**Background**

Police bomb squads need to examine, move and disarm suspect objects without sending anyone near them. We supply these squads with equipped vehicles, and fit each robot with the squad's own disruptor. We need a tracked bomb disposal robot with an arm, driven by radio from the pictures it sends. We expect to order 40 a year. This is a premium product: reliability matters more than price.

**Goals**

- Hold 10 kg at 1.5 m or more from the arm's shoulder, standing level, without tipping.
- Work all round the robot, and pick objects off the ground ahead of it.
- Grip objects up to 180 mm wide with 250 N, and unscrew caps without letting go.
- Carry and aim a recoilless water disruptor as well as the payload.
- Give an all-round view from at least 0.8 m above the ground.
- Drive at 0.6 m/s or more, over cobbles and 120 mm kerbs, and up and down 30 degree ramps.
- Run for 3 hours of mixed work, at a mean of 450 W.

**Constraints**

- The disruptor weighs 2.7 kg and is 705 mm long, with a 40 mm barrel. It takes 24 V, as does our other equipment.
- Width, with the arm ahead: it must pass an 800 mm doorway.
- Length of the vehicle without its arm: 1.3 m at most.
- Clearance under the hull, unloaded and level: at least 80 mm.
- Mass: 170 kg at most.
- Outdoor use from -20 to 60 °C, with the hull sealed to IP65.
- One stop button must cut every drive and the disruptor without relying on software. Pictures and radio stay on.
- The disruptor must stay dead until someone arms it at the robot.
- A crew must be able to change the batteries of a dead robot, whatever way its arm has stopped.

---

**What 10 kg at arm's length asks for**

The arm sets most of this robot, so I start there. I choose 720 mm from shoulder to elbow, 555 mm to the wrist and 423 mm to the grip. That is 1,698 mm straight, which leaves room to work with bent joints at 1.5 m.

For the moving sections I budget 12.6 kg for the upper arm, 9.8 kg for the forearm with the disruptor, and 6.9 kg for the hand. Their centres lie roughly 0.45, 1.0 and 1.4 m from the shoulder. The shoulder then holds (10 × 1.70 + 6.9 × 1.4 + 9.8 × 1.0 + 12.6 × 0.45) × 9.81 = 413 N m. The same sum gives about 169 N m at the elbow and 50 N m at the wrist.

A linear actuator on a crank is the cheap way to lift such an arm. But I want the shoulder to go from 25 degrees below level to lying straight back, 205 degrees in all, so that the arm can shift its weight on ramps. With a 100 mm crank, 60 degrees either side of square, the lever shrinks to 50 mm. The actuator then needs 8.3 kN and still covers only 120 degrees. I use rotary joints instead: a hollow strain wave reducer of 160 to 1, whose crossed roller bearing carries the next link, driven by a servo gearmotor with an angle head.

| Joint | Needed, N m | Rated, N m | Reducer's mean limit, N m |
|---|---|---|---|
| Shoulder, size 40, 200 W | 413 | 520 | 586 |
| Elbow, size 32, 100 W | 169 | 210 | 216 |
| Wrist, size 20, 40 W | 50 | 60 | 64 |

The shoulder gearmotor gives 6.5 × 160 = 1,040 N m before losses, so the drive may lose up to 60%. Cold grease will take a good part of that; how much at -20 °C has to be worked out from the makers' loss curves.

The angle heads let each motor lie inside a link tube or a sealed can. The links are drawn 6061 tube. The upper arm is 88.9 mm across, and 2.7 mm thick where its ends are bored for the spigots. At the row of screws its stress is about 413,000 / 13,800 = 30 MPa, or some 90 MPa at a hole's edge against a yield of 276 MPa, so stiffness and stock sizes decide, not strength. The housings of these joints and of the turret are milled from 7075.

**A turret that stands in the deck**

The turret also takes a size 40 unit. On top of the deck it would raise the shoulder, so I hang a turned well through the deck, and the reducer's seat drops to 46 mm below the deck's top. The reducer stands on its output, so motor and housing turn with the arm. Twelve shoulder screws join housing and lid. The arm's moment puts about 4 × 413 / (12 × 0.175) = 790 N on the most loaded, or 33 MPa in the 4 mm wall. Their holes are reamed through both pieces together, so that all twelve share the load.

**Grip and endless roll**

Unscrewing caps means a roll without end. A gripper motor in the palm would need another slip ring. I keep it in the hand and run a lead screw through the bore of the size 17 roll reducer, so no wire crosses that axis. The price is that the motions mix: one turn of roll alone moves the crosshead by a pitch of 1.5 mm, about 12 mm at the jaws on average. Both motors must therefore run together.

The M10 screw gets 3 N m, which at a friction of 0.15 gives about 2.9 kN. The crosshead rocks two cranks at a lever of 28 mm, against links of 125 mm. At mid-travel, the weakest point, each jaw presses with 1,457 × 28 / 123 = 330 N before friction in the links. The pads open to 201 mm. A full stroke of 24.9 mm takes 10 s, which is slow but suits the work.

The roll drive is rated at 30 N m, enough for 10 kg held 0.3 m off its axis.

**Tracks, springs and hull**

Each track has a 500 W gearmotor of 58 N m. The sprocket's pitch radius is 14 × 40 / 2π = 89 mm, so both tracks push with 1,300 N. Up a 30 degree ramp, 201 kg with the payload needs 986 N, plus some 170 N of rolling resistance. At 450 degrees a second the robot does 0.70 m/s. The front idler's axle sits 222 mm up, so that the belt meets a kerb on its rising run.

Rigid wheels would make a steadier base for the arm and save ten swing arms, but they pass every cobble on to the cameras. I spring all ten road wheels. At ride height each spring is pressed in by 9 mm and gives 20.6 × 9 = 185 N, a tenth of the robot's weight. There are no dampers. I expect some bounce, and about 4 degrees of nose-down pitch at full load and reach.

The hull is a bent 4.76 mm tub welded between two 12.7 mm side plates, all in 5052. A tube frame with screwed panels would be easier to repair, but every panel would need a seal. Here floor and walls are one welded piece, and what is screwed through them is bedded on sealant or brings its own seal. Pin seats and deck threads are made after welding, so distortion doesn't move them.

**Forty a year**

This volume pays for no casting dies. Plates are laser-cut, sheet is bent, and housings are milled or turned from stock. Tyres are the exception: at 24 a robot, or 960 a year, a simple press mould pays. The camera's hood is printed in ASA. Reducers, motors, belts, cameras, radio and batteries are bought.

**Power, stop and wires**

Two lithium iron phosphate batteries in series hold 2 × 12.8 × 100 = 2,560 Wh, or 5.7 hours at 450 W when new and warm. The margin is for cold and age. Lead would add over 20 kg for the bare 3 hours.

The stop button has two contacts. Each opens one of two contactors in series and one safe-torque-off input of the track driver, and the first also releases the track brakes to their springs. Computer, cameras and radio have a supply of their own. The disruptor's supply passes a key on the tail. A guard round the button stands 35 mm out from the tail wall, and the side plates' ears stand 38 mm out, so a flat wall meets the ears first.

The arm's wires run inside. Turret, elbow and wrist have slip rings. Only the shoulder twists its bundle, by at most 126.5 degrees over 146 mm. Short cables to the tools stay outside and can snag, so their loops still need guards.

**Building and servicing it**

The hull is welded, machined and coated, then gets its running gear and trays. Turret and well go onto the deck on the bench, and the deck is lowered as one piece. The arm follows joint by joint, each harness plugged while its joint is open. Batteries go in last. The electronics trays come out through the service hatch once the turret faces aft.

**Check against the brief**

Besides the tests, these things hold up the robot's release: the controller's limits that I call for under ramps, the batteries' heat, the drives' losses in the cold, the life of the wearing parts, the missing hard stops, cable guards and crank, and the buyer's answer on mass.

- 10 kg at 1.5 m: met on drive torque when warm. I estimate tipping at about 15.5 kg at full reach; to be tested.
- All round: met ahead and at the sides, as the turret turns 205 degrees each way. At the tail the arm must go over the mast and the antenna, so low work there is to be tested. Ground ahead: met. With the upper arm level, the forearm 45 degrees down and the hand 25, the grip is 611 − 392 − 179 = 40 mm up.
- Grip: 201 mm for 180, met; 330 N for 250, met by calculation if link friction takes under 24%, which is to be tested. Endless roll: met.
- Disruptor: two clamps hold its 40 mm barrel on the forearm beside an aiming camera. Met.
- View: 0.95 m up for 0.8, panning 185 degrees each way. Met.
- Speed: 0.70 m/s for 0.6, met. Cobbles and kerbs: to be tested; if bounce spoils the pictures, dampers must be added.
- Ramps: pull is met, 1,300 N for 1,156. Beyond about 27 degrees, going down needs the arm laid back; to be tested. Slewing the full load at full reach across a 30 degree slope asks for 207 N m of a turret rated at 200, so the arm should be folded first. Neither hangs on the driver's memory: the controller reads the computer's tilt sensor, and stops the tracks and limits the arm's reach before the robot can tip or the turret is overloaded. Those limits have still to be worked out for each load, then tested.
- 3 hours: met when warm; to be tested at -20 °C.
- 24 V supply: met.
- Width 720 mm for a doorway of 800: met. Length 1,178 mm of 1,300 with the idlers fully forward: met. Clearance 92 mm for 80: met.
- Mass: missed. The pieces add up to about 191 kg, 21 over. No single cut sheds that, as both batteries together weigh 19 kg, so I ask the buyer: is 191 kg acceptable, or should I lighten hull and running gear throughout and give up some hold against tipping?
- IP65 and -20 to 60 °C: to be tested. In air of 60 °C the sealed hull gets hotter still, and such batteries are commonly limited to 60 °C, so its heat has to be worked out first.
- Stop and arming key: met by the circuit.
- Battery change: met while the arm is not over the hatch. The shoulder's motor can may then overhang the hatch's front edge by about 22 mm, so the lid comes out sideways, and the batteries clear the can by only about 5 mm. If the arm lies level over the tail, it has to be raised first: a battery needs 625 mm of height to come out, and the upper arm's underside is at 567 mm. Mast and antenna bar its way aside, so the shoulder's gearmotor has a hexagon socket in its rear shaft end, behind a sealing screw in its can's plug. With the isolator off, a crew turns it with a crank from the robot's kit (not in the model yet), against the closed brake, which keeps the arm from dropping. The brake asks for 10 / 12 = 0.8 N m and a full load for about 0.5, together some 33 N on a 40 mm crank. In 53 turns the arm rises by 10 degrees. Over the batteries' front terminals, 425 mm from the shoulder, its underside is then 611 + 75 − 45 = 641 mm up, so a battery passes with 16 mm to spare. The elbow may by then be only about 15 mm under the camera head, so the crew must stop there. Met by calculation for an arm that lies level; room for the crank beside a folded forearm has to be tested, and so has raising a forearm or hand that hangs down over the hatch. If the shoulder can't lift it clear, the elbow needs a hand drive too, with a way in from outside, as its motor's rear end is shut inside the upper arm.
- Reliability: not shown; the life of reducers, slip rings and belts has to be worked out.
- Cost: not costed.

The arm has no hard stops. The controller alone keeps it off the hull and mast. That hazard stays open until stops, or limits independent of the controller, are added.

design.py (build123d, millimetres) builds the pieces and their assembly, and ends with product, the parts list, where each made piece names the folder of its shop programs. Its other words: bodies: what moves as one, the first standing still; joins: how the copies of a body hold; joints: a tree, each at 0 in the pose drawn; stops: copies that meet at the end of a range; loops: pins that close a linkage; couples: gears, screws, belts and cables; springs: their two ends; order: each copy with the way it comes from, and how far; show: about six seconds of the product at work; yearly: how many are made in a year; spec: the ratings, loads, sizes and flows of such a product; drives: what moves each axis; tools: tool points with their payload; harnesses: wires and cables with their ends, holds and runs, cut to length; tolerances: datums, sizes and fits that matter, by piece. Part 1 of 6:

FILE: design.py
"""Tracked bomb disposal robot. The nose points to -y, the robot's left side is +x."""
from collections import namedtuple
from math import acos, asin, atan2, cos, degrees, hypot, pi, radians, sin, sqrt, tan

from build123d import *


# ---------------------------------------------------------------- stock and standards
PLATE, DECK_T, FRONT_HATCH_T, TUB_T, TRAY_T, SHEET, THIN = 12.7, 9.53, 4.76, 4.76, 4.76, 3.04, 2.28
GASKET, GASKET_SEAT, GASKET_W, RIM_LEDGE = 4, 2.7, 6, 3  # closed-cell foam, squeezed by a third when its cover meets metal
HAND_GASKET, HAND_GASKET_SEAT, HAND_LEDGE = 2, 1.4, 2.8
CORD, CORD_SEAT, CORD_GROOVE = 1.5, 1.2, 2  # O-rings, squeezed by a fifth
RELIEF, RAMP, RAMP_ANGLE, STEP_GAP = 1, 0.6, 30, 0.3  # a sealing bore is wider as far as its screw holes, so that the ring first touches it on the ramp behind them
RAMP_L = RAMP / tan(radians(RAMP_ANGLE))
PITCH = {3: 0.5, 4: 0.7, 5: 0.8, 6: 1, 8: 1.25, 10: 1.5, 12: 1.5, 16: 1.5}  # ISO 261; M12 and M16 are gland threads, EN 60423
FINE_PITCH = 1.5  # from M20 up
CLEAR = {3: 3.4, 4: 4.5, 5: 5.5, 6: 6.6, 8: 9, 10: 11, 16: 16.5}  # ISO 273
CAP_HEAD = {3: (5.5, 2.5), 4: (7, 3), 5: (8.5, 4), 6: (10, 5), 8: (13, 6), 10: (16, 8)}  # ISO 4762: across, key
BUTTON_HEAD = {3: (5.7, 1.65, 2), 4: (7.6, 2.2, 2.5), 5: (9.5, 2.75, 3), 6: (10.5, 3.3, 4), 8: (14, 4.4, 5), 10: (17.5, 5.5, 6)}  # ISO 7380: across, high, key
NUT = {6: (10, 5.2), 8: (13, 6.8), 16: (24, 8), 20: (30, 10)}  # ISO 4032, from M16 ISO 4035: across flats, high
Bearing = namedtuple("Bearing", "name bore od width race grams")
WHEEL_BEARING, ROLLER_BEARING = Bearing("6004-2RS", 20, 42, 12, 27, (24, 45)), Bearing("6001-2RS", 12, 28, 8, 17.1, (7, 15))  # ISO 15, with a lip seal on each side
LEAD_IN, PRESS, BEARING_PRESS, DOWEL_PRESS, SLIP, BOND = 0.5, 0.05, 0.015, 0.03, 0.04, 0.1  # bearing seats: ISO 286 M7

# ---------------------------------------------------------------- hull
HULL_W, DECK_Z, BELLY_Z, NOSE_Y, TAIL_Y = 440, 400, 100, -520, 556
INSIDE_W, RIM_Z, FLOOR_Z = HULL_W - 2 * PLATE, DECK_Z - DECK_T, BELLY_Z + TUB_T
CHIN, TUB_R, WELD_LAND = 65, 8, 8
EAR_R, EAR_OUT, TAIL_EAR_OUT, EAR_HOLE = 26, 16, 22, 18
DECK_SCREW_Y = (-480, -400, -320, -220, -120, -40, 100, 240, 380, 532)
TURRET_Y, DECK_CAP_SCREW_Y = -220, DECK_SCREW_Y[3:5]
SIDE_TAG, REFLECTOR, REFLECTOR_Y, SIDE_TAG_AT, TAG_T = (104, 50), (76, 26, 3), (-360, 450), (20, 360), 0.91
SIDE_WEB, SIDE_POCKETS = 5, {(294, 362): [(-490, -385), (-335, -105), (-55, 200), (215, 520)], (210, 272): [(-255, -195), (-135, 135), (195, 385)]}  # z: y
BULKHEAD_Y, BULKHEAD_H, BULKHEAD_SCREW_X = (TURRET_Y - 140, TURRET_Y + 140), 100, (-160, -60, 60, 160)
TAIL_RAIL_Y, TAIL_RAIL_H = TAIL_Y - TUB_T - PLATE / 2, 25
TENON_Z, TENON_W, TENON_L, TENON_PLAY = 320, 40, 3, 0.3  # they set the end walls and bulkheads for welding
LAMP_X, LAMP_Z, LAMP_D, EYE_Z = 120, 238, 85, 368
GUARD_SCREWS = [(-170, 335), (170, 335), (-50, 187), (50, 187)]
PANEL_Z, KEY_X, STOP_X, ISOLATOR_X, VENT_X, CHARGE_X = 335, 172, 100, 0, -90, -160
STOP_HOLE, STOP_H = 22.3, 32  # IEC 60947-5-1
STOP_GUARD, STOP_GUARD_RISE, STOP_GUARD_HOLES = (86, 56, 22), 9, (48, 26)  # length, width and lip of the upright channel, and its middle above the button
Hatch = namedtuple("Hatch", "size t y opening opening_y screws")
BATTERY_HATCH = Hatch((410, 280), SHEET, 294, (372, 240), 294, [(x, y) for x in (-197, 197) for y in range(-120, 121, 80)] + [(x, y) for x in (-70, 70) for y in (-132, 132)])
SERVICE_HATCH = Hatch((410, 222), SHEET, 41, (372, 182), 41, [(x, y) for x in (-197, 197) for y in (-91, 0, 91)] + [(x, y) for x in (-70, 70) for y in (-103, 103)])  # over the power tray
FRONT_HATCH = Hatch((400, 94), FRONT_HATCH_T, -421, (300, 44), -417, [(-180, 30), (180, 30)])
HATCHES = {"Battery hatch": BATTERY_HATCH, "Service hatch": SERVICE_HATCH, "Front hatch": FRONT_HATCH}
HATCH_THREAD = 6.3  # depth of the deck's blind threads, cut with a bottoming tap
HINGE_X, HINGE_Y, HINGE_L, HINGE_T, HINGE_HOLES = (-145, 0, 145), -474, 60, 2, (20, 15)
MAST_AT, MAST_SQUARE, MAST_SOCKET_AT, ANTENNA_AT = (-165, 480), 70, (-100, 486), (172, 460)

# ---------------------------------------------------------------- running gear; "out" is measured from the hull's side
TRACK_W, TRACK_OUT, CARCASS, CLEAT, LUG_H, LUG_W, SAG, SAG_R = 120, 80, 8, 12, 16, 38, 12, 700
WHEEL_D, TYRE_T, TYRE_GIVE, WHEEL_W, DISC_W, DISH = 146, 6, 0.5, 80, 18, 4
AXLE_Z = CARCASS + CLEAT + WHEEL_D / 2 - TYRE_GIVE
WHEEL_Y = [160 * k for k in range(-2, 3)]
IDLER_AT, SPROCKET_AT, TRACK_PITCH, SPROCKET_TEETH = (-481, 222), (475, 222), 40, 14
SPROCKET_D = round(SPROCKET_TEETH * TRACK_PITCH / pi - CARCASS, 2)  # the belt keeps its pitch at its cords, in the middle of the carcass
ROLLER_AT, ROLLER_D = [(-165, 262), (165, 268)], 70
JOURNAL_OUT, JOURNAL_L = TRACK_OUT - WHEEL_W / 2 + DISH, WHEEL_W - 2 * DISH
PIVOT, ARM_T, ARM_OUT, ARM_R = (-70, 42), 26, 19, 19
PIVOT_D, PIVOT_SEAT, PIVOT_COLLAR, PIVOT_M, PIVOT_TAIL, PIVOT_THREAD, PIVOT_WASHER, PIVOT_CAP_T = 25, 22, 38, 20, 27, 13.5, 3, SHEET
BUSH_OD, BUSH_L, BUSH_FLANGE, BUSH_WALL, END_PLAY = 28, 11.5, 35, 1.5, 0.2  # ISO 3547
PIVOT_FROM, PIVOT_TO = (ARM_OUT + s * (ARM_T / 2 + BUSH_WALL + END_PLAY / 2) for s in (-1, 1))
REBOUND_D, REBOUND_L, REBOUND_X, REBOUND_BUFFER, DROOP = 10, 40, -108, (18, 20), 6  # a swing arm can drop so many degrees from its ride height
SPRING_D, SPRING_WIRE, SPRING_L, SPRING_FREE, SPRING_COILS, SPRING_FOOT = 30, 4, 66, 75, 7, 24  # 20.6 N/mm, 186 N at ride height
PEG_D, PEG_L, SEAT_H, SEAT_SCREW, BUFFER_D, BUFFER_L, BUFFER_STUD = 19, 29, 16, 13, 15, 20, 10
ROLLER_SEAT, SLIDE_L, SLIDE_T, SLIDE_SCREWS, JACK_Y, JACK_OUT, JACK_BOLT = 16, 160, 20, (82, 138), 204, 11, 80
IDLER_AHEAD, IDLER_BACK = 10, 35  # travel to tighten the track, and to lift its lugs over the wheels
GEARBOX_D, GEARBOX_PCD, DRIVE_SHAFT, KEY = 115, 134, 30, (8, 7, 45)  # key DIN 6885 A
SPROCKET_DISH, SPROCKET_BOSS, SPROCKET_PCD, STAR_T = 12, 50, 76, 9.53

# ---------------------------------------------------------------- inside the hull
BATTERY, BATTERY_X, BATTERY_Y, BATTERY_STUD = (138, 229, 208), 96, BATTERY_HATCH.y, 85  # BCI group 22NF
POST_X, POST_Y, POST_D, POST_H = 175, 28, 19.05, BATTERY[2] + GASKET_SEAT
FUSE_SHELF, FUSE_POSTS, FUSE_POST_H = (52, 186, -49), [(-14, -94), (14, 31)], 158  # between the batteries, measured from their middle
FUSE_AT, ARM_FUSE_AT, ARM_FUSE = (0, -26), (13, -104), (22, 44, 30)
MOUNT_H = 20
TRAY_Z = FLOOR_Z + MOUNT_H + TRAY_T
POWER_TRAY, CONTROL_TRAY = (366, 164, 20), (366, 240, TURRET_Y)  # width, length, middle; unscrewed from below, each comes out through the service hatch
RESISTOR_AT, CONTACTOR_AT, STUD_GAP, STUD_Z, SWITCH_W = (150, 20), [(87, 20), (29, 20)], 26, 50, 46
FEET = {"switch": [(0, -32), (0, 32)], "holder": [(0, -30), (0, 30)], **{name: [(x, y) for x in (-w, w) for y in (-h, h)] for name, w, h in (("resistor", 18.5, 29), ("driver", 45, 62), ("box", 40, 44))}}
DRIVER_AT, COMPUTER_AT, RADIO_AT, CONTROL_AT = (-98, 20), (100, -278), (100, -166), (-85, -220)
CONTROL_BOARD, CONTROL_HOLES = (110, 150), [(x, y) for x in (-50, 50) for y in (-70, 0, 70)]
TRUNK_BOARD, JOINT_BOARD, JOINT_HOLES, BOARD_T, STANDOFF = (78, 36), (66, 34), [(-27, 0), (27, 0)], 1.6, 8

# ---------------------------------------------------------------- arm
Reducer = namedtuple("Reducer", "size ratio od flange pcd m body depth out length bore shaft out_d out_pcd out_n out_m in_d in_pcd in_m grams")
SIZE_40 = Reducer(40, 160, 175, 14, 158, 6, 140, 40, 30, 79, 46, 55, 118, 88, 12, 6, 64, 55, 4, (5236, 1540, 660))
SIZE_32 = Reducer(32, 160, 147, 11, 132, 5, 115, 32.5, 25, 65.5, 36, 44, 97, 72, 12, 5, 54, 45, 4, (3060, 900, 400))
SIZE_20 = Reducer(20, 160, 95, 8, 84, 3, 74, 25.5, 19, 51.5, 21, 26, 62, 46, 8, 4, 34, 27.5, 3, (938, 276, 120))
SIZE_17 = Reducer(17, 100, 84, 7, 74, 3, 64, 28.5, 20, 56.5, 19, 24, 54, 40, 12, 3, 32, 25.5, 3, (680, 200, 120))
Head = namedtuple("Head", "length width height screw_x screw_y m motor_d motor_x pilot")  # angle gearhead and its motor
LARGE_HEAD, SMALL_HEAD = Head(72, 56, 40, 30, 22, 4, 57, 80, 66), Head(54, 44, 30, 22, 17, 3, 42, 44, 38)
HEAD_PILOT_H, HEAD_BORE = 2, 28.2  # the gearhead's pilot centres it on the reducer, and its bore centres the encoder
CRANK_KEY, CRANK_SOCKET, CRANK_WAY, CRANK_SUNK = 6, 10, 10, 6  # hexagon socket in the shoulder's motor, for raising a dead arm by hand, and the sunk screw that closes the way to it
Tube = namedtuple("Tube", "od wall socket bore m")  # link tube, its bored ends, the bore of its spigot, its screws
LARGE_TUBE, SMALL_TUBE = Tube(88.9, 3.175, 83.5, 70, 6), Tube(69.85, 3.175, 64.5, 54, 5)
# A joint's z axis points to its output, from the reducer's seat; its motor lies along +x.
Joint = namedtuple("Joint", "gear head tube drum floor end land land_d rows")
SHOULDER = Joint(SIZE_40, LARGE_HEAD, LARGE_TUBE, 175, -57, -127, 8, 125, (12,))
TURRET = SHOULDER._replace(end=-129)
ELBOW = Joint(SIZE_32, LARGE_HEAD, LARGE_TUBE, 158, -48.5, -117.5, 8, 102, (12, 40))
WRIST = Joint(SIZE_20, SMALL_HEAD, SMALL_TUBE, 104, -39.5, -95.5, 6, 66, (12, 40))
DRUM_WALL, NECK_L, NECK_BLEND, HUB_FLOOR, PILOT = 5, 10, 8, 10, 0.8
CAP_SPIGOT, CAP_WALL, LID_SPIGOT, PLUG_SPIGOT = 13.5, 3, 16, 23
CAP_SCREW, CAP_MOUTH, CAP_RING, LID_SCREW, LID_MOUTH, LID_RING, PLUG_MOUTH, PLUG_RING = 4.5, 7.5, 11, 6.5, 10.5, 13.5, 16, 20  # down the spigot: screws, end of the wider mouth, ring
FITTED_D, FITTED_L, FITTED_SUNK, FITTED_M, FITTED_THREAD = 6, 10, 8, 5, 9.5  # the turret lid's shoulder screws, ISO 7379
SHOULDER_CAP, ELBOW_CAP, WRIST_CAP, SHOULDER_HUB_CAP, ELBOW_HUB_CAP = 16, 5, 7, 13, 4
STEM_D, STEM_FLATS, FLATS_L, STEM_BORE, COUPLING_T, CABLE_TUBE, CABLE_TUBE_WALL = 20, 18, 18, 14.29, 4, 12.7, 0.9
TUBE_BUSH_L, TUBE_BUSH_PRESS, TUBE_BUSH_PLAY = 6.35, 0.1, 0.03  # it still grips when it shrinks in the cold; the play is what is left once it is pressed in
BONDED_BORE, SEAT_PLAY, REDUCER_PLAY, STEM_PLAY = CABLE_TUBE + BOND, 0.15, 0.06, 0.16  # the stem's play exceeds that of the three pilots round it
ENCODER_D, ENCODER_T, ENCODER_H, ENCODER_PILOT, ENCODER_SCREW, ENCODER_SOCKET, HOLDER_T = 42, 4, 9, 1.5, 17, 165, 6.35
GUIDE_T, UPPER_ARM_GUIDES, FOREARM_GUIDES, MAST_GUIDES, TIE_MOUNT = 6, (140, 420), (135, 300), (470,), (12, 4)
SLIP_RING_D, SLIP_RING_L, SLIP_RING_EAR, SLIP_RING_GAP = 54, 80, 34, 16
FLAT_RING_D, FLAT_RING_T, FLAT_RING_Z, FLAT_RING_EAR, FLAT_RING_SOCKET, FLAT_RING_SEAT = 48, 11, 15, 37, 21, 20  # the slip rings of elbow and wrist, above their gearheads
EAR_ANGLES = {"Elbow": 90, "Wrist": -90}  # where a standoff holds each of them
BOARD_Y, HUB_BOARD_X, HAND_BOARD_X = -48, -27, -55
WELL_Z, WELL_FLOOR, WELL_PILOT, WELL_PCD, WELL_FLANGE, WELL_SEAL = 354, 12, 200, 230, 250, 190
WEAR_SLEEVE_D, WEAR_SLEEVE_H, WEAR_SLEEVE_PRESS = 176, 12, 0.2  # it still grips when the housing shrinks in the cold
TURRET_TOP = WELL_Z + TURRET.gear.out - TURRET.end
TURRET_NECK_D, TURRET_NECK_H, FOOT_H, FOOT_W, SHOULDER_X = 130, 8, 90, 104, 28
FOOT_END = SHOULDER_X - TURRET_NECK_D / 2 - 3
FOOT_SCREWS, FOOT_DOWELS, FOOT_WAY_X, FOOT_WAY_DEPTH = [(38, -40), (38, 40), (55, -17), (55, 17)], [(50, -31), (50, 31)], 45, 18
SHOULDER_Z = TURRET_TOP + TURRET_NECK_H + FOOT_H
CAN_L, CAN_PLUG = 256, 18
COVER_FRONT, COVER_REAR, COVER_SLOPE, COVER_SIDE, COVER_RAKE, COVER_R = (96, -98), (68, 272), 44, 128, 72, 3  # half width and y of its top
COVER_SCREWS, COVER_FRONT_SCREWS = (95, 146, 175), (258, 282)  # degrees round the turret's axis
COVER_PCD = 152
FRONT_TAGS, FRONT_TAG_H, FRONT_TAG_DOWN = {"Turret data plate": (54, 88), "Turret notice plate": (-54, 60)}, 82, 46  # middle and width
Hub = namedtuple("Hub", "joint tube d neck end")
SHOULDER_HUB, ELBOW_HUB = Hub(SHOULDER, LARGE_TUBE, 136, 54, 103), Hub(ELBOW, SMALL_TUBE, 118, 66, 107)
UPPER_ARM, FOREARM = 720, 555
UPPER_ARM_RISE, FOREARM_DROP, HAND_RISE = 53.5, 74, 97
HAND_W, HAND_T, HAND_TAIL, HAND_TOP, HAND_WALL, HAND_DECK = 114, 90, 90, 116, 4, 12
HAND_STEP, HAND_STEP_W = 1, 10
HAND_MID = WRIST.land + HAND_T / 2
HAND_SCREWS = [(x, y) for x in (5 - HAND_TAIL, HAND_TOP - 6) for y in (-50, 0, 50)]
HAND_GLAND_X, HAND_CAMERA_X, HAND_CAMERA_Z, HAND_CAMERA_DIP = 20, 41, -21, 15
ROLL_SEAT, ROLL_LIP, ROLL_SCREWS = 52, 10, [(x, y) for x in (-50, 50) for y in (-22, 22)]
ROLL_DOWELS = [(-36, 32), (36, -32)]
ROLL_COVER_T, ROLL_COVER_SCREWS, ROLL_SEAL, PALM_SKIRT = 8, [(x, y) for x in (-51, 51) for y in (-39, 39)], (70, 80, 5), 9  # seal: shaft, outside, width
MODULE, PINION_TEETH, GEAR_TEETH, GEAR_W, BACKLASH = 1, 20, 52, 8, 0.08
ROLL_MOTOR_AT = (MODULE * (PINION_TEETH + GEAR_TEETH) / 2 * cos(pi / 4),) * 2
HAND_MOTOR_PCD, HAND_MOTOR_BOSS = 25, 18

# ---------------------------------------------------------------- gripper; z runs from the roll face to the finger tips
PALM, PALM_LUG, PALM_GAP, PALM_T, PALM_SCREWS = (116, 72, 18), 34, 16, 6.35, [(x, 26) for x in (-51, -38, 38, 51)]
INNER_PIVOT, OUTER_PIVOT, PIVOT_Z = 44, 76, 55
LINK_L, LINK_W, LINK_T, LINK_SHUT, LINK_OPEN = 125, 20, 15.5, 15, 33
CRANK_L, CRANK_T, CROSS_PIN_X, CROSS_PIN, PIN_D, PIN_L, PIN_BUSH, PIN_BUSH_L = 34, 7, 16, 6, 8, 28, 10, 12  # the pins in the bushes are ISO 2338 h8
CROSS_ROLLER, FORK_W, SCREW_TAIL_D, TONGUE, TONGUE_PLAY = 10, 23, 15, (20, 2.5), 0.1  # the crosshead's tongues slide in grooves of the palm plates
CRANK_DIP = (LINK_SHUT + LINK_OPEN) / 2
CROSS_STROKE = 2 * (INNER_PIVOT - CROSS_PIN_X) * tan(radians(CRANK_DIP))
CROSS_Z = PIVOT_Z - CROSS_STROKE / 2
KNUCKLE = (INNER_PIVOT - LINK_L * sin(radians(LINK_SHUT)), PIVOT_Z + LINK_L * cos(radians(LINK_SHUT)))
FINGER_L, FINGER_T, FINGER_FACE, FORK_DEPTH, PAD = 102, 28, -7.5, 13, (76, 26, 4)
GRIP_Z, SCREW_D, SCREW_TOP, SCREW_THREAD, TANG, THRUST = 235, 10, 87, 57, (5.2, 10.5), (24, 9, 2)  # axial bearing: across, high, above the roll face
CROSS_H, CROSS_T, SCREW_BORE, SCREW_COLLAR_D, SCREW_COLLAR_H, SCREW_PIN = 18, PALM_GAP - 0.2, SCREW_D + 0.1, 15, 8, (3, 14)
SCREW_BUSH_OD, SCREW_BUSH_L, TAIL_PLAY = 12, 10, 0.1  # the lead screw runs in one bush in the palm and one in the roll reducer's hollow shaft
PALM_BOSS = THRUST[2] + THRUST[1] + SCREW_BUSH_L + CORD_GROOVE
SCREW_COLLARS = (PALM_BOSS + 1.1 + SCREW_COLLAR_H / 2, round(CROSS_Z + CROSS_STROKE + (CROSS_H + SCREW_COLLAR_H) / 2, 1))  # one takes the opening thrust, the other stops the crosshead

# ---------------------------------------------------------------- tools on the forearm, mast
TOOL_OFFSET, TOOL_D, TOOL_FROM, CLAMP_X, CLAMP_T, CLAMP_H, CLAMP_END, CLAMP_SCREWS, CLAMP_GAP = 110, 40, 54, (222, 400), 22, 16, 148, (50, 75), 5
MAST_D, MAST_WALL, MAST_FOOT, MAST_TOP, COLLAR_Z, COLLAR_H = 50.8, 4.76, (88, 8, 40), 825, 705, 60
HEAD_D, HEAD_FLOOR, HEAD_SOCKET, PAN_T, TILT_Z, HOOD_WALL, HOOD_SEAM = 150, 11, 35, 6.35, 950, 3, 34
GUTTER, DRAIN_D, MAST_DRAIN = 3, 5.5, 7
SERVO_D, SERVO_H, SERVO_OUT, SERVO_PCD, SERVO_OUT_PCD, SERVO_BORE = 56, 26, 30, 48, 28, 14
PAN_Z = MAST_TOP + HEAD_FLOOR + SERVO_OUT
SHELL_D, SHELL_W, SHELL_WALL, SHELL_FLOOR, WINDOW_X, LIGHT_X, LIGHT_RISE = 126, 56, 8, 5, 60, 61, 50
WINDOW_D, WINDOW_T, WINDOW_OPENING = 32, 2, 27
BRACKET_SCREWS, ZOOM_SCREWS, CAMERA_FEET = [(45, -16), (45, 16)], [(-20, 0), (30, 0)], [(-24, 0), (24, 0)]


# ================================================================ features
def frame(origin, z=(0, 0, 1), x=None):
    return Plane(origin, x_dir=x, z_dir=z).location


def spots(points, z=0, down=False):
    """Places on a level face, each with its z axis out of the metal."""
    return [Location((x, y, z), (180 * down, 0, 0)) for x, y in points]


def polar(r, angle):
    return r * cos(radians(angle)), r * sin(radians(angle))


def ring(pcd, count, z=0, start=0, down=False):
    return spots([polar(pcd / 2, start + 360 * k / count) for k in range(count)], z, down)


def spokes(d, count, z, start=0):
    """Places round a drum, each with its z axis outward."""
    return [Rot(0, 0, start + 360 * k / count) * frame((d / 2, 0, z), (1, 0, 0), (0, 0, 1)) for k in range(count)]


def figure(points):
    """A polygon; a third number rounds that corner."""
    turn = sum(a[0] * b[1] - a[1] * b[0] for a, b in zip(points, [*points[1:], points[0]]))
    with BuildSketch(mode=Mode.PRIVATE) as shape:
        Polygon(*[p[:2] for p in (points if turn > 0 else points[::-1])], align=None)
        for x, y, r in (p for p in points if len(p) > 2):
            fillet(shape.vertices().sort_by_distance((x, y, 0))[0], r)
    return shape.sketch


def both_sides(points):
    return [*points, *((-p[0], *p[1:]) for p in points[::-1])]


def oblong(w, h, r, x=0, y=0):
    return [(x + u * w / 2, y + v * h / 2, r)[:3 if r else 2] for u, v in ((-1, -1), (1, -1), (1, 1), (-1, 1))]


def prism(points, z0, z1, plane=Plane.XY, mode=Mode.ADD):
    extrude(plane.offset(z0) * figure(points), z1 - z0, dir=plane.z_dir, mode=mode)


def spun(profile, at=Location(), mode=Mode.ADD):
    """Revolves (radius, z) corners about z; a third number rounds that corner, or chamfers it if negative."""
    points = []
    for before, p, after in zip([profile[-1], *profile], profile, [*profile[1:], profile[0]]):
        if len(p) > 2 and p[2] < 0:
            points += [tuple(p[i] - p[2] * (q[i] - p[i]) / hypot(q[0] - p[0], q[1] - p[1]) for i in (0, 1)) for q in (before, after)]
        else:
            points.append(p)
    revolve(at * (Plane.XZ * figure(points)), Axis.Z.located(at), mode=mode)


def puck(d, z0, z1, at=Location(), mode=Mode.ADD):
    with Locations(at * Pos(0, 0, (z0 + z1) / 2)):
        Cylinder(d / 2, abs(z1 - z0), mode=mode)


def brick(x, y, z, mode=Mode.ADD):
    """A block between pairs of coordinates; a single number is a centred size."""
    spans = [s if isinstance(s, tuple) else (-s / 2, s / 2) for s in (x, y, z)]
    with Locations(tuple(sum(s) / 2 for s in spans)):
        Box(*(abs(s[1] - s[0]) for s in spans), mode=mode)


def hexagon(flats, z0, z1, mode=Mode.ADD):
    prism([polar(flats / sqrt(3), 60 * k) for k in range(6)], z0, z1, mode=mode)


def drill(places, d, depth):
    with Locations(*places):
        Cylinder(d / 2, depth, align=(Align.CENTER, Align.CENTER, Align.MAX), mode=Mode.SUBTRACT)


def tap(places, m, depth, pitches=3):
    """A blind thread, drilled so many pitches deeper."""
    drill(places, round(m - PITCH[m] + 0.01, 1), depth + pitches * PITCH[m])
    drill(places, m, depth)


def dowel_pair(places, depth):
    """For two 6 mm dowels: the first locates, the second only stops turning."""
    for place, d in zip(places, (6, 6.1)):
        drill([place], d, depth)


def ring_groove(r, bore, down):
    """The corners of an O-ring's groove in a spigot of radius r, going down."""
    top, low, root = CORD_GROOVE / 2 - down, -CORD_GROOVE / 2 - down, bore / 2 - CORD_SEAT
    return [(r, top), (root, top), (root, low), (r, low)]


def sealed_spigot(bore, relief, mouth, ring_at, length):
    """The corners of a stepped spigot, going down: the wider part takes the screws, the narrower one the O-ring."""
    r = (bore - SEAT_PLAY) / 2
    return [(r + relief, 0), (r + relief, STEP_GAP - mouth), (r, STEP_GAP - mouth), *ring_groove(r, bore, ring_at), (r, -length, BREAK)]


def sealed_mouth(r, end, inward, mouth):
    """The corners of the bore for such a spigot, going out to the face at z = end."""
    return [(r, end + inward * (mouth + RAMP_L)), (r + RAMP, end + inward * mouth), (r + RELIEF, end + inward * mouth), (r + RELIEF, end, BREAK)]


def slot(a, b, width, z0, z1, plane=Plane.XY, mode=Mode.SUBTRACT):
    with BuildSketch(plane.offset(z0), mode=Mode.PRIVATE) as shape:
        with Locations(((a[0] + b[0]) / 2, (a[1] + b[1]) / 2)):
            SlotCenterToCenter(hypot(b[0] - a[0], b[1] - a[1]), width, rotation=degrees(atan2(b[1] - a[1], b[0] - a[0])))
    extrude(shape.sketch, z1 - z0, dir=plane.z_dir, mode=mode)


CUT, BREAK = Mode.SUBTRACT, -LEAD_IN

# A sheet metal face: its corners, holes (x, y, d), slots (end, end, width) and flanges (corner, corner, degrees, face).
Panel = namedtuple("Panel", "outline holes slots flanges", defaults=((), (), ()))


def panel_sketch(panel):
    with BuildSketch(mode=Mode.PRIVATE) as shape:
        add(figure(panel.outline))
        for x, y, d in panel.holes:
            with Locations((x, y)):
                Circle(d / 2, mode=CUT)
        for a, b, width in panel.slots:
            with Locations(((a[0] + b[0]) / 2, (a[1] + b[1]) / 2)):
                SlotCenterToCenter(hypot(b[0] - a[0], b[1] - a[1]), width, rotation=degrees(atan2(b[1] - a[1], b[0] - a[0])), mode=CUT)
    return shape.sketch


def edge_frame(a, b):
    """In the middle of a face's edge, with y pointing off the face."""
    return frame(((a[0] + b[0]) / 2, (a[1] + b[1]) / 2, 0), x=(a[0] - b[0], a[1] - b[1], 0))


def flange_frame(a, b, angle, t, r):
    axis = t + r if angle > 0 else -r
    return edge_frame(a, b) * Pos(0, 0, axis) * Rot(angle, 0, 0) * Pos(0, 0, -axis)


def fold(panel, t, r=0, at=Location()):
    """A face of thickness t with its flanges, bent at the inside radius r."""
    extrude(at * panel_sketch(panel), t, dir=Plane(at).z_dir)
    for a, b, angle, flange in panel.flanges:
        edge = at * edge_frame(a, b)
        section = edge * (Plane.XZ * figure(oblong(hypot(b[0] - a[0], b[1] - a[1]), t, 0, 0, t / 2)))
        revolve(section, (Axis((0, 0, t + r), (1, 0, 0)) if angle > 0 else Axis((0, 0, -r), (-1, 0, 0))).located(edge), abs(angle))
        fold(flange, t, r, at * flange_frame(a, b, angle, t, r))


def teeth(count, z0, z1):
    """Involute spur teeth, 20 degrees, the first one on +x."""
    pitch_r = MODULE * count / 2
    base, tip, root = pitch_r * cos(radians(20)), pitch_r + MODULE, pitch_r - 1.25 * MODULE
    involute = lambda r: tan(acos(min(base / r, 1))) - acos(min(base / r, 1))
    half = lambda r: degrees((pi * MODULE / 2 - BACKLASH) / 2 / pitch_r + involute(pitch_r) - involute(r))
    foot = max(base, root)
    with BuildSketch(Plane.XY.offset(z0), mode=Mode.PRIVATE) as shape:
        with BuildLine():
            for k in range(count):
                mid = 360 * k / count
                for s in (-1, 1):
                    ThreePointArc(*(polar(r, mid + s * half(r)) for r in (foot, pitch_r, tip)))
                    if foot > root:
                        Line(polar(root, mid + s * half(foot)), polar(foot, mid + s * half(foot)))
                ThreePointArc(*(polar(tip, mid + s * half(tip)) for s in (-1, 0, 1)))
                Line(polar(root, mid + half(foot)), polar(root, mid + 360 / count - half(foot)))
        make_face()
    extrude(shape.sketch, z1 - z0, dir=(0, 0, 1))


# ================================================================ hull
PIVOTS = [(y + PIVOT[0], AXLE_Z + PIVOT[1]) for y in WHEEL_Y]
REBOUNDS = [tuple((Pos(p) * Rot(0, 0, -DROOP) * Pos(REBOUND_X - PIVOT[0], REBOUND_BUFFER[0] / 2)).position)[:2] for p in PIVOTS]
SEAT_Z = AXLE_Z + SPRING_FOOT + SPRING_L
SEAT_SCREWS = [(y + s * SEAT_SCREW, SEAT_Z + SEAT_H / 2) for y in WHEEL_Y for s in (-1, 1)]
JACK_SCREWS = [(IDLER_AT[0] + JACK_Y, IDLER_AT[1] + s * SEAT_SCREW) for s in (-1, 1)]
DECK_SCREWS = [(s * (HULL_W - PLATE) / 2, y) for s in (-1, 1) for y in DECK_SCREW_Y]
BULKHEAD_SCREWS = [(x, y) for x in BULKHEAD_SCREW_X for y in (*BULKHEAD_Y, TAIL_RAIL_Y)]
BATTERY_POSTS = [(-POST_X, POST_Y), (POST_X, POST_Y)]
MAST_SCREWS, STOP_GUARD_SCREWS = oblong(MAST_SQUARE, MAST_SQUARE, 0), oblong(*STOP_GUARD_HOLES[::-1], 0)
DECK_OUTLINE = oblong(HULL_W, TAIL_Y - NOSE_Y, 3, 0, (TAIL_Y + NOSE_Y) / 2)


def shifted(points, x, y):
    return [(u + x, v + y) for u, v in points]


def hinge_screws(side):
    return [(x + s * HINGE_HOLES[0], HINGE_Y + side * HINGE_HOLES[1]) for x in HINGE_X for s in (-1, 1)]


def tenon(zero):
    """Its corners going down a plate's edge, in a drawing whose y is 0 at the height zero."""
    top, low = (TENON_Z - zero + s * TENON_W / 2 for s in (1, -1))
    return [(INSIDE_W / 2, top), (INSIDE_W / 2 + TENON_L, top), (INSIDE_W / 2 + TENON_L, low), (INSIDE_W / 2, low)]


def side_plate(side):
    """Its x is the robot's y, its y the robot's z. The ears at both ends are the lifting eyes; those at the tail meet a wall before the switches do."""
    nose, tail, keel, ear_z = NOSE_Y - WELD_LAND, TAIL_Y + WELD_LAND, BELLY_Z - WELD_LAND, RIM_Z - EAR_R
    with BuildPart() as plate:
        prism([(nose - EAR_OUT - 8, RIM_Z, EAR_R - 4), (nose - EAR_OUT - 8, ear_z - 14, EAR_R), (nose, ear_z - 46, 20), (nose, keel + CHIN + 5, 20), (nose + CHIN + 5, keel, 20),
               (tail - CHIN - 5, keel, 20), (tail, keel + CHIN + 5, 20), (tail, ear_z - 46, 20), (tail + TAIL_EAR_OUT + 8, ear_z - 14, EAR_R), (tail + TAIL_EAR_OUT + 8, RIM_Z, EAR_R - 4)], 0, PLATE)
        drill(spots([(NOSE_Y - EAR_OUT + 2, ear_z), (TAIL_Y + TAIL_EAR_OUT - 2, ear_z)], PLATE), EAR_HOLE, PLATE)
        drill(spots([SPROCKET_AT], PLATE), GEARBOX_D + 0.1, PLATE)
        drill([Pos(SPROCKET_AT) * p for p in ring(GEARBOX_PCD, 4, PLATE, 45)], 8, PLATE)
        drill(spots(PIVOTS, PLATE), PIVOT_SEAT, PLATE)
        drill(spots(ROLLER_AT, PLATE), ROLLER_SEAT, PLATE)
        drill(spots(SEAT_SCREWS + JACK_SCREWS, PLATE), CLEAR[6], PLATE)
        drill(spots([(IDLER_AT[0] + y, IDLER_AT[1]) for y in SLIDE_SCREWS], PLATE), 8, PLATE)
        tap([frame((y, RIM_Z, PLATE / 2), (0, 1, 0)) for y in DECK_SCREW_Y], 5, 12)
        drill(spots(REBOUNDS, PLATE), REBOUND_D - DOWEL_PRESS, PLATE)
        brick((2 * nose, 2 * tail), (RIM_Z - GASKET_SEAT, RIM_Z), (0, RIM_LEDGE) if side > 0 else (PLATE - RIM_LEDGE, PLATE), CUT)
        inward = (0, TENON_L + TENON_PLAY) if side > 0 else (PLATE - TENON_L - TENON_PLAY, PLATE)
        for y, t in ((NOSE_Y + TUB_T / 2, TUB_T), *((y, PLATE) for y in BULKHEAD_Y), (TAIL_Y - TUB_T / 2, TUB_T)):
            prism(oblong(t + TENON_PLAY, TENON_W + TENON_PLAY, 0, y, TENON_Z), *inward, mode=CUT)
            for z in (TENON_Z + s * (TENON_W + TENON_PLAY - 5) / 2 for s in (-1, 1)):
                slot((y - (t + TENON_PLAY) / 2, z), (y + (t + TENON_PLAY) / 2, z), 5, *inward)  # relief for the tenon's corners
        for (z0, z1), row in SIDE_POCKETS.items():
            for y0, y1 in row:
                prism(oblong(y1 - y0, z1 - z0, 12, (y0 + y1) / 2, (z0 + z1) / 2), *((0, PLATE - SIDE_WEB) if side > 0 else (SIDE_WEB, PLATE)), mode=CUT)
    return plate.part


def make_right_side_plate():
    return side_plate(-1)


def make_left_side_plate():
    return side_plate(1)


def tub_panel():
    """Floor, two chins, nose wall and tail wall from one blank; a wall's y runs upward."""
    setback = (TUB_R + TUB_T) * tan(radians(22.5))
    w, chin, foot = INSIDE_W / 2, CHIN * sqrt(2) - 2 * setback, BELLY_Z + CHIN + setback
    y0, y1 = NOSE_Y + CHIN + setback, TAIL_Y - CHIN - setback

    def end(holes):
        high = RIM_Z - GASKET_SEAT - foot
        wall = Panel(both_sides([(w, high), *tenon(foot), (w, 0)]), [(x, z - foot, d) for x, z, d in holes])
        return Panel(oblong(INSIDE_W, chin, 0, 0, chin / 2), flanges=[((w, chin), (-w, chin), 45, wall)])

    nose = end([(-LAMP_X, LAMP_Z, CLEAR[16]), (LAMP_X, LAMP_Z, CLEAR[16]), (0, EYE_Z, CLEAR[16]), *((x, z, 4) for x, z in GUARD_SCREWS)])
    tail = end([*((-x, PANEL_Z, STOP_HOLE) for x in (KEY_X, STOP_X, ISOLATOR_X)), *((-x, PANEL_Z, CLEAR[16]) for x in (VENT_X, CHARGE_X)), *((x, z, 5) for x, z in shifted(STOP_GUARD_SCREWS, -STOP_X, PANEL_Z))])
    return Panel([(-w, y0), (w, y0), (w, y1), (-w, y1)],
                 [(x, y, CLEAR[6]) for x, y in mounts(POWER_TRAY) + mounts(CONTROL_TRAY) + shifted(BATTERY_POSTS + FUSE_POSTS, 0, BATTERY_Y)],
                 flanges=[((-w, y0), (w, y0), 45, nose), ((w, y1), (-w, y1), 45, tail)])


def make_tub():
    with BuildPart() as tub:
        fold(tub_panel(), TUB_T, TUB_R)
    return tub.part


GASKET_NOTCH = [(INSIDE_W / 2 - 10, 0), (INSIDE_W / 2 - GASKET_W, -GASKET_SEAT), (INSIDE_W / 2, -GASKET_SEAT)]


def make_bulkhead():
    with BuildPart() as beam:
        prism(both_sides([*GASKET_NOTCH, *tenon(RIM_Z), (INSIDE_W / 2, -BULKHEAD_H), (170, -BULKHEAD_H, 15), (130, -65, 30)]), -PLATE / 2, PLATE / 2)
        for x in (-110, 0, 110):
            slot((x - 18, -38), (x + 18, -38), 24, -PLATE / 2, PLATE / 2)
        tap([frame((x, 0, 0), (0, 1, 0)) for x in BULKHEAD_SCREW_X], 6, 12)
    return beam.part


def make_tail_rail():
    """Welded along the top of the tail wall. It passes a push on the stop guard into the deck."""
    with BuildPart() as rail:
        prism(both_sides([*GASKET_NOTCH, (INSIDE_W / 2, -TAIL_RAIL_H)]), -PLATE / 2, PLATE / 2)
        tap([frame((x, 0, 0), (0, 1, 0)) for x in BULKHEAD_SCREW_X], 6, 12)
    return rail.part


MAST_WAY = 30


def opening(size, grown=0, y=0):
    return oblong(size[0] + 2 * grown, size[1] + 2 * grown, 12 + grown, 0, y)


def make_deck():
    """The hatches' threads are blind, so that none passes a gasket by."""
    with BuildPart() as deck:
        prism(DECK_OUTLINE, 0, DECK_T)
        for grown, floor in ((0, 0), (GASKET_W, DECK_T - GASKET_SEAT)):
            for hatch in HATCHES.values():
                prism(opening(hatch.opening, grown, hatch.opening_y), floor, DECK_T, mode=CUT)
            puck(MAST_WAY + 2 * grown, floor, DECK_T, Pos(MAST_AT), CUT)
        drill(spots([(0, TURRET_Y)], DECK_T), WELL_PILOT, DECK_T)
        drill([Pos(0, TURRET_Y) * p for p in ring(WELL_PCD, 12, DECK_T, 15)], CLEAR[8], DECK_T)
        drill(spots(DECK_SCREWS, DECK_T), CLEAR[5], DECK_T)
        drill(spots(BULKHEAD_SCREWS, DECK_T), CLEAR[6], DECK_T)
        tap(spots([p for hatch in HATCHES.values() for p in shifted(hatch.screws, 0, hatch.y)] + hinge_screws(-1), DECK_T), 4, HATCH_THREAD, 1.5)
        drill(spots(shifted(MAST_SCREWS, *MAST_AT), DECK_T), 6, DECK_T)
        drill(spots([MAST_SOCKET_AT, ANTENNA_AT], DECK_T), 16, DECK_T)
    return deck.part


def foam_frame(outside, inside, t=GASKET):
    with BuildPart() as gasket:
        prism(outside, 0, t)
        prism(inside, 0, t, mode=CUT)
    return gasket.part


def make_deck_gasket():
    inside = NOSE_Y + GASKET_W, TAIL_Y - TUB_T
    return foam_frame(*(oblong(INSIDE_W + 2 * (RIM_LEDGE - less), y1 - y0, 1, 0, (y0 + y1) / 2) for less, (y0, y1) in ((0, (NOSE_Y, TAIL_Y)), (GASKET_W, inside))))


def hatch_gasket(hatch):
    return foam_frame(opening(hatch.opening, GASKET_W), opening(hatch.opening))


def make_battery_hatch_gasket():
    return hatch_gasket(BATTERY_HATCH)


def make_service_hatch_gasket():
    return hatch_gasket(SERVICE_HATCH)


def make_front_hatch_gasket():
    return hatch_gasket(FRONT_HATCH)


def make_mast_gasket():
    return pipe(MAST_WAY + 2 * GASKET_W, GASKET_W, 0, GASKET)


def hatch_plate(hatch, corner, tapped=()):
    with BuildPart() as plate:
        prism(oblong(*hatch.size, corner), 0, hatch.t)
        drill(spots(hatch.screws, hatch.t), CLEAR[4], hatch.t)
        if tapped:
            drill(spots(tapped, hatch.t), 4, hatch.t)
    return plate.part


def make_battery_hatch():
    return hatch_plate(BATTERY_HATCH, 8)


def make_service_hatch():
    return hatch_plate(SERVICE_HATCH, 8)


def make_front_hatch():
    return hatch_plate(FRONT_HATCH, 6, shifted(hinge_screws(1), 0, -FRONT_HATCH.y))


def make_nose_guard():
    """The dark brow and the grille between the lamps; its y is the robot's z."""
    with BuildPart() as guard:
        prism(both_sides([(200, 350, 4), (172, 296, 6), (66, 296, 8), (66, 176, 6)]), 0, TUB_T)
        for x in (-33, 0, 33):
            slot((x, 204), (x, 298), 15, 0, TUB_T)
        drill(spots(GUARD_SCREWS, TUB_T), CLEAR[4], TUB_T)
    return guard.part


def tag(w, h, t=TAG_T):
    with BuildPart() as plate:
        prism(oblong(w, h, 3), 0, t)
    return plate.part


def make_hull_data_plate():
    return tag(*SIDE_TAG)


def make_turret_data_plate():
    return tag(FRONT_TAGS["Turret data plate"][1], FRONT_TAG_H)


def make_turret_notice_plate():
    return tag(FRONT_TAGS["Turret notice plate"][1], FRONT_TAG_H)


POWER_UNITS = [("Brake resistor", RESISTOR_AT, "resistor"), *(("Contactor", at, "switch") for at in CONTACTOR_AT), ("Track driver", DRIVER_AT, "driver")]
FUSE_UNITS = [("Fuse box", FUSE_AT, "switch"), ("Arm fuse", ARM_FUSE_AT, "holder")]


def mounts(tray):
    return oblong(tray[0] - 28, tray[1] - 28, 0, 0, tray[2])


def make_power_tray():
    with BuildPart() as tray:
        prism(oblong(*POWER_TRAY[:2], 8), 0, TRAY_T)
        drill(spots(shifted(mounts(POWER_TRAY), 0, -POWER_TRAY[2]), TRAY_T), CLEAR[6], TRAY_T)
        for _, (x, y), feet in POWER_UNITS:
            drill(spots(shifted(FEET[feet], x, y - POWER_TRAY[2]), TRAY_T), 4, TRAY_T)
    return tray.part


def make_control_tray():
    with BuildPart() as tray:
        prism(oblong(*CONTROL_TRAY[:2], 8), 0, TRAY_T)
        drill(spots(shifted(mounts(CONTROL_TRAY), 0, -CONTROL_TRAY[2]), TRAY_T), CLEAR[6], TRAY_T)
        for x, y in (COMPUTER_AT, RADIO_AT):
            drill(spots(shifted(FEET["box"], x, y - CONTROL_TRAY[2]), TRAY_T), 4, TRAY_T)
        drill(spots(shifted(CONTROL_HOLES, CONTROL_AT[0], CONTROL_AT[1] - CONTROL_TRAY[2]), TRAY_T), 3, TRAY_T)
    return tray.part


def channel(length, width, lip, holes):
    side = Panel([(-length / 2, 0), (length / 2, 0), (length / 2, lip, 4), (-length / 2, lip, 4)])
    a, b, c, d = oblong(length, width, 0)
    return Panel([a, b, c, d], holes, flanges=[(a, b, 90, side), (c, d, 90, side)])


def stop_guard_panel():
    return channel(*STOP_GUARD, [(-STOP_GUARD_RISE, 0, 34), *((z - STOP_GUARD_RISE, x, CLEAR[5]) for x, z in STOP_GUARD_SCREWS)])


def make_stop_guard():
    """Its cheeks stand out beyond the stop button, and reach up over the tail rail, which takes their load."""
    with BuildPart() as guard:
        fold(stop_guard_panel(), TUB_T, TUB_R)
    return guard.part


def battery_tray_panel():
    return channel(2 * POST_X + 26, BATTERY[1] + 1, 22, [(*at, CLEAR[6]) for at in BATTERY_POSTS + FUSE_POSTS] + [(s * BATTERY_X, y, 80) for s in (-1, 1) for y in (-52, 52)])


def make_battery_tray():
    with BuildPart() as tray:
        fold(battery_tray_panel(), THIN, COVER_R)
    return tray.part


def battery_bar_panel():
    return channel(2 * POST_X + 18, 40, 14, [(s * POST_X, 0, CLEAR[6]) for s in (-1, 1)])


def make_battery_bar():
    with BuildPart() as bar:
        fold(battery_bar_panel(), THIN, COVER_R)
    return bar.part


def post(length):
    with BuildPart() as bar:
        puck(POST_D, 0, length)
        tap(spots([(0, 0)], length) + spots([(0, 0)], 0, True), 6, 12)
    return bar.part


def make_battery_post():
    return post(POST_H)


def make_fuse_post():
    return post(FUSE_POST_H)


def make_fuse_shelf():
    """Holds the fuses under the battery hatch, and the batteries apart."""
    with BuildPart() as shelf:
        prism(oblong(*FUSE_SHELF[:2], 6, 0, FUSE_SHELF[2]), 0, TRAY_T)
        drill(spots(FUSE_POSTS, TRAY_T), CLEAR[6], TRAY_T)
        for _, at, feet in FUSE_UNITS:
            drill(spots(shifted(FEET[feet], *at), TRAY_T), 4, TRAY_T)
    return shelf.part


def make_battery_pad():
    with BuildPart() as pad:
        prism(oblong(2 * BATTERY_X + BATTERY[0] - 8, 38, 4), 0, GASKET)
    return pad.part


BUS_T, BUS_L = 1.9, CONTACTOR_AT[0][0] - CONTACTOR_AT[1][0] - STUD_GAP


def make_bus_link():
    with BuildPart() as link:
        slot((-BUS_L / 2, 0), (BUS_L / 2, 0), 15, 0, BUS_T, mode=Mode.ADD)
        drill(spots([(-BUS_L / 2, 0), (BUS_L / 2, 0)], BUS_T), CLEAR[6], BUS_T)
    return link.part


# ================================================================ running gear
def make_swing_arm():
    """About its axle; its x is the robot's y, its y the robot's z. The toe ahead of the pivot meets the rebound buffer."""
    toe = [(PIVOT[0] - 24, PIVOT[1], 10), (REBOUND_X - 8, PIVOT[1], 2), (REBOUND_X - 8, PIVOT[1] - 10, 6)]
    with BuildPart() as arm:
        prism([(ARM_R, SPRING_FOOT + 4, 2), (-ARM_R - 2, SPRING_FOOT + 4, 12), (PIVOT[0] - 8, PIVOT[1] + 38, 20), *toe, (-6, -ARM_R, ARM_R), (ARM_R, -ARM_R, ARM_R)], -ARM_T / 2, ARM_T / 2)
        drill(spots([(0, 0)], ARM_T / 2), WHEEL_BEARING.bore, ARM_T)
        drill(spots([PIVOT], ARM_T / 2), BUSH_OD, ARM_T)
        chamfer(arm.edges().filter_by(GeomType.CIRCLE).filter_by(lambda e: abs(e.radius - BUSH_OD / 2) < 0.01), BUSH_WALL)
        drill([frame((0, SPRING_FOOT + 4, 0), (0, 1, 0))], SPRING_D + 1, 4)
    return arm.part


def make_spring_seat():
    """Its peg guides the spring and carries the bump stop."""
    with BuildPart() as seat:
        prism([(-ARM_OUT, -21), (SPRING_D / 2 + 1, -21, 10), (SPRING_D / 2 + 1, 21, 10), (-ARM_OUT, 21)], 0, SEAT_H)
        puck(PEG_D, -PEG_L, 0)
        tap(spots([(0, 0)], -PEG_L, True), 6, BUFFER_STUD + 2)
        tap([frame((-ARM_OUT, s * SEAT_SCREW, SEAT_H / 2), (-1, 0, 0)) for s in (-1, 1)], 6, 14)
    return seat.part


def make_pivot_pin():
    """Its nut draws the collar against the side plate, which so takes the wheel's moment on its faces."""
    seat, r, stud = (PIVOT_SEAT + PRESS) / 2, (PIVOT_D - SLIP) / 2, PIVOT_M / 2
    with BuildPart() as pin:
        spun([(0, -PIVOT_TAIL), (stud, -PIVOT_TAIL, -1), (stud, -11), (seat, -11, BREAK), (seat, 0), (PIVOT_COLLAR / 2, 0), (PIVOT_COLLAR / 2, PIVOT_FROM, BREAK), (r, PIVOT_FROM), (r, PIVOT_TO, BREAK), (0, PIVOT_TO)])
        tap(spots([(0, 0)], PIVOT_TO), 8, 15)
    return pin.part


def make_wheel_axle():
    start, collar, end = ARM_OUT - ARM_T / 2 + 1, ARM_OUT + ARM_T / 2, JOURNAL_OUT + JOURNAL_L - 0.5
    seat, r = (WHEEL_BEARING.bore + PRESS) / 2, WHEEL_BEARING.bore / 2
    with BuildPart() as axle:
        spun([(0, start), (seat, start, BREAK), (seat, collar), (13, collar), (13, JOURNAL_OUT), (r, JOURNAL_OUT), (r, end, BREAK), (0, end)])
        tap(spots([(0, 0)], end), 8, 14)
    return axle.part


def make_roller_axle():
    seat, r, end = (ROLLER_SEAT + PRESS) / 2, ROLLER_BEARING.bore / 2, JOURNAL_OUT + JOURNAL_L - 0.5
    with BuildPart() as axle:
        spun([(0, -PLATE), (seat, -PLATE, BREAK), (seat, 0), (12, 0), (12, 6), (8, JOURNAL_OUT - 8), (8, JOURNAL_OUT), (r, JOURNAL_OUT), (r, end, BREAK), (0, end)])
        tap(spots([(0, 0)], end), 6, 11)
    return axle.part


def washer(d, bore, t):
    with BuildPart() as disc:
        spun([(bore / 2, 0), (d / 2, 0), (d / 2, t, BREAK), (bore / 2, t)])
    return disc.part


def make_axle_cap():
    return washer(26, CLEAR[8], 4)

def make_pivot_cap():
    return pipe(BUSH_FLANGE, (BUSH_FLANGE - CLEAR[8]) / 2, 0, PIVOT_CAP_T)


def make_roller_cap():
    return washer(16.5, CLEAR[6], 3)


def make_sprocket_cap():
    return washer(44, CLEAR[10], 5)


def make_wheel_spacer():
    return washer(25, WHEEL_BEARING.bore + 0.5, JOURNAL_L - 2 * WHEEL_BEARING.width)


def make_roller_spacer():
    return washer(16.5, ROLLER_BEARING.bore + 0.3, JOURNAL_L - 2 * ROLLER_BEARING.width)


def twin_wheel(d, rim, core, bearing):
    """Two dished discs with the gap for the track's lugs between them."""
    w, seat, bore = WHEEL_W / 2, JOURNAL_L / 2, (bearing.od - BEARING_PRESS) / 2
    half = [(core / 2, w - DISC_W), (d / 2, w - DISC_W), (d / 2, w, -1), (d / 2 - rim, w), (d / 2 - rim - DISH, seat),
            (bore, seat, BREAK), (bore, seat - bearing.width), (bearing.od / 2 - 2.5, seat - bearing.width)]
    with BuildPart() as wheel:
        spun(half + [(p[0], -p[1], *p[2:]) for p in half[::-1]])
    return wheel.part


def make_road_wheel():
    return twin_wheel(WHEEL_D - 2 * TYRE_T, 5, 50, WHEEL_BEARING)


def make_return_roller():
    return twin_wheel(ROLLER_D, 6, 34, ROLLER_BEARING)


def make_tyre():
    with BuildPart() as tyre:
        spun([(WHEEL_D / 2 - TYRE_T, -DISC_W / 2), (WHEEL_D / 2, -DISC_W / 2, 2), (WHEEL_D / 2, DISC_W / 2, 2), (WHEEL_D / 2 - TYRE_T, DISC_W / 2)])
    return tyre.part


def make_idler_slide():
    top = ARM_OUT + ARM_T / 2
    with BuildPart() as slide:
        prism([(-22, -22, 21), (SLIDE_L, -22, 4), (SLIDE_L, 22, 4), (-22, 22, 21)], 0, SLIDE_T)
        puck(40, SLIDE_T, top)
        drill(spots([(0, 0)], top), WHEEL_BEARING.bore, top)
        for x in SLIDE_SCREWS:
            slot((x - IDLER_BACK, 0), (x + IDLER_AHEAD, 0), CLEAR[8], 0, SLIDE_T)
    return slide.part


def make_jack_lug():
    with BuildPart() as lug:
        prism(oblong(18, 42, 3), 0, 2 * JACK_OUT)
        drill([frame((9, 0, JACK_OUT), (1, 0, 0))], 8, 18)
        tap(spots([(0, -SEAT_SCREW), (0, SEAT_SCREW)], 0, True), 6, 14)
    return lug.part


def sprocket_side(bore):
    """One drum of the sprocket, from the star's face outward."""
    w, r = WHEEL_W / 2, SPROCKET_D / 2
    return [(48, STAR_T), (48, w - DISC_W), (r, w - DISC_W, -1), (r, w, -1), (r - 6, w), (r - 12, w - SPROCKET_DISH), (bore / 2, w - SPROCKET_DISH, BREAK)]


def make_sprocket_hub():
    end, boss = SPROCKET_DISH - WHEEL_W / 2, (SPROCKET_BOSS - SLIP) / 2
    with BuildPart() as hub:
        spun(sprocket_side(DRIVE_SHAFT) + [(DRIVE_SHAFT / 2, end, BREAK), (boss, end, BREAK), (boss, STAR_T)])
        brick((0, DRIVE_SHAFT / 2 + 3.3), KEY[0], WHEEL_W, CUT)
        drill(ring(SPROCKET_PCD, 6, STAR_T, 30, True), 6, 30)
    return hub.part


def make_sprocket_disc():
    with BuildPart() as disc:
        spun(sprocket_side(SPROCKET_BOSS) + [(SPROCKET_BOSS / 2, STAR_T, BREAK)])
        drill(ring(SPROCKET_PCD, 6, STAR_T, 30, True), CLEAR[6], 30)
    return disc.part


def make_sprocket_star():
    """Two lie side by side. Their tips carry the track between the lugs, which their notches drive."""
    tip, root = SPROCKET_D / 2, SPROCKET_D / 2 - LUG_H - 2
    with BuildPart() as star:
        puck(SPROCKET_D, -STAR_T / 2, STAR_T / 2)
        with BuildSketch():
            with PolarLocations(0, SPROCKET_TEETH):
                add(figure([polar(tip + 4, -9), (*polar(root, -5), 2), (*polar(root, 5), 2), polar(tip + 4, 9)]))
        extrude(amount=STAR_T, both=True, mode=CUT)
        drill(spots([(0, 0)], STAR_T / 2), SPROCKET_BOSS + 0.4, STAR_T)
        drill(ring(SPROCKET_PCD, 6, STAR_T / 2, 30), CLEAR[6], STAR_T)
    return star.part


def track_line(grown=0):
    """The track's inner face in side view, or a line so far outside it. The upper run sags between its rollers."""
    tops = [(*SPROCKET_AT, SPROCKET_D / 2), *((*at, ROLLER_D / 2) for at in ROLLER_AT[::-1]), (*IDLER_AT, WHEEL_D / 2)]
    wheels = [tops[0]]
    for a, b in zip(tops, tops[1:]):
        wheels += [((a[0] + b[0]) / 2, (a[1] + a[2] + b[1] + b[2]) / 2 - SAG + SAG_R, -SAG_R), b]
    wheels += [(y, AXLE_Z, WHEEL_D / 2 - TYRE_GIVE) for y in (WHEEL_Y[0], WHEEL_Y[-1])]
    pairs = list(zip(wheels, wheels[1:] + wheels[:1]))
    normals = [degrees(atan2(b[1] - a[1], b[0] - a[0]) - acos((a[2] - b[2]) / hypot(b[0] - a[0], b[1] - a[1]))) for a, b in pairs]
    on = lambda wheel, angle: Vector(wheel[:2]) + Vector(polar(wheel[2] + grown, angle))
    with BuildLine(mode=Mode.PRIVATE) as line:
        for (a, b), before, after in zip(pairs, normals[-1:] + normals, normals):
            ThreePointArc(on(a, before), on(a, before + ((after - before + 180) % 360 - 180) / 2), on(a, after))
            Line(on(a, after), on(b, after))
    return line.wire()


def make_track():
    """Corded rubber with drive lugs inside and split, staggered cleats outside."""
    inside, cords = track_line(), track_line(CARCASS / 2)
    count = round(cords.length / TRACK_PITCH)
    first = cords.param_at_point((SPROCKET_AT[0] + (SPROCKET_D + CARCASS) / 2, SPROCKET_AT[1], 0))
    way = 1 if cords.tangent_at(first).Y > 0 else -1
    stations = [frame(cords.position_at((first + k / count) % 1), x=way * cords.tangent_at((first + k / count) % 1)) * Pos(0, CARCASS / 2) for k in range(count)]
    cleat = lambda x: [(x - 12, 4 - CARCASS), (x - 9, -CARCASS - CLEAT), (x + 9, -CARCASS - CLEAT), (x + 12, 4 - CARCASS)]
    rows = [(cleat(-3), -TRACK_W / 2, -24), (cleat(3), -20, 20), (cleat(-3), 24, TRACK_W / 2), ([(-10, -2), (10, -2), (4.5, LUG_H), (-4.5, LUG_H)], -LUG_W / 2, LUG_W / 2)]
    with BuildPart() as track:
        extrude(Face(track_line(CARCASS), [inside]), TRACK_W / 2, both=True)
        for points, z0, z1 in rows:
            block = Pos(0, 0, z0) * figure(points).face()
            extrude([at * block for at in stations], z1 - z0, dir=(0, 0, 1))
        brick(2000, (-20, 0), 200, CUT)
    return track.part


def make_suspension_spring():
    return pipe(SPRING_D, SPRING_WIRE, 0, SPRING_L)


# ================================================================ arm
def input_z(gear):
    return gear.out + 1 - gear.length


def motor_z(joint):
    return joint.floor - joint.head.height / 2


def head_screws(head):
    return oblong(2 * head.screw_x, 2 * head.screw_y, 0)


def neck_frame(d, z):
    """On the shoulder that a link tube stops against, with z along the tube."""
    return frame((d / 2 + NECK_L, 0, z), (1, 0, 0), (0, 0, 1))


def tube_screws(tube, rows):
    return [p for z in rows for p in spokes(tube.od, 4, z, 45)]


def lid_screws(d, z):
    return spokes(d, 8, z, 22.5) + spokes(d, 4, z, 45)
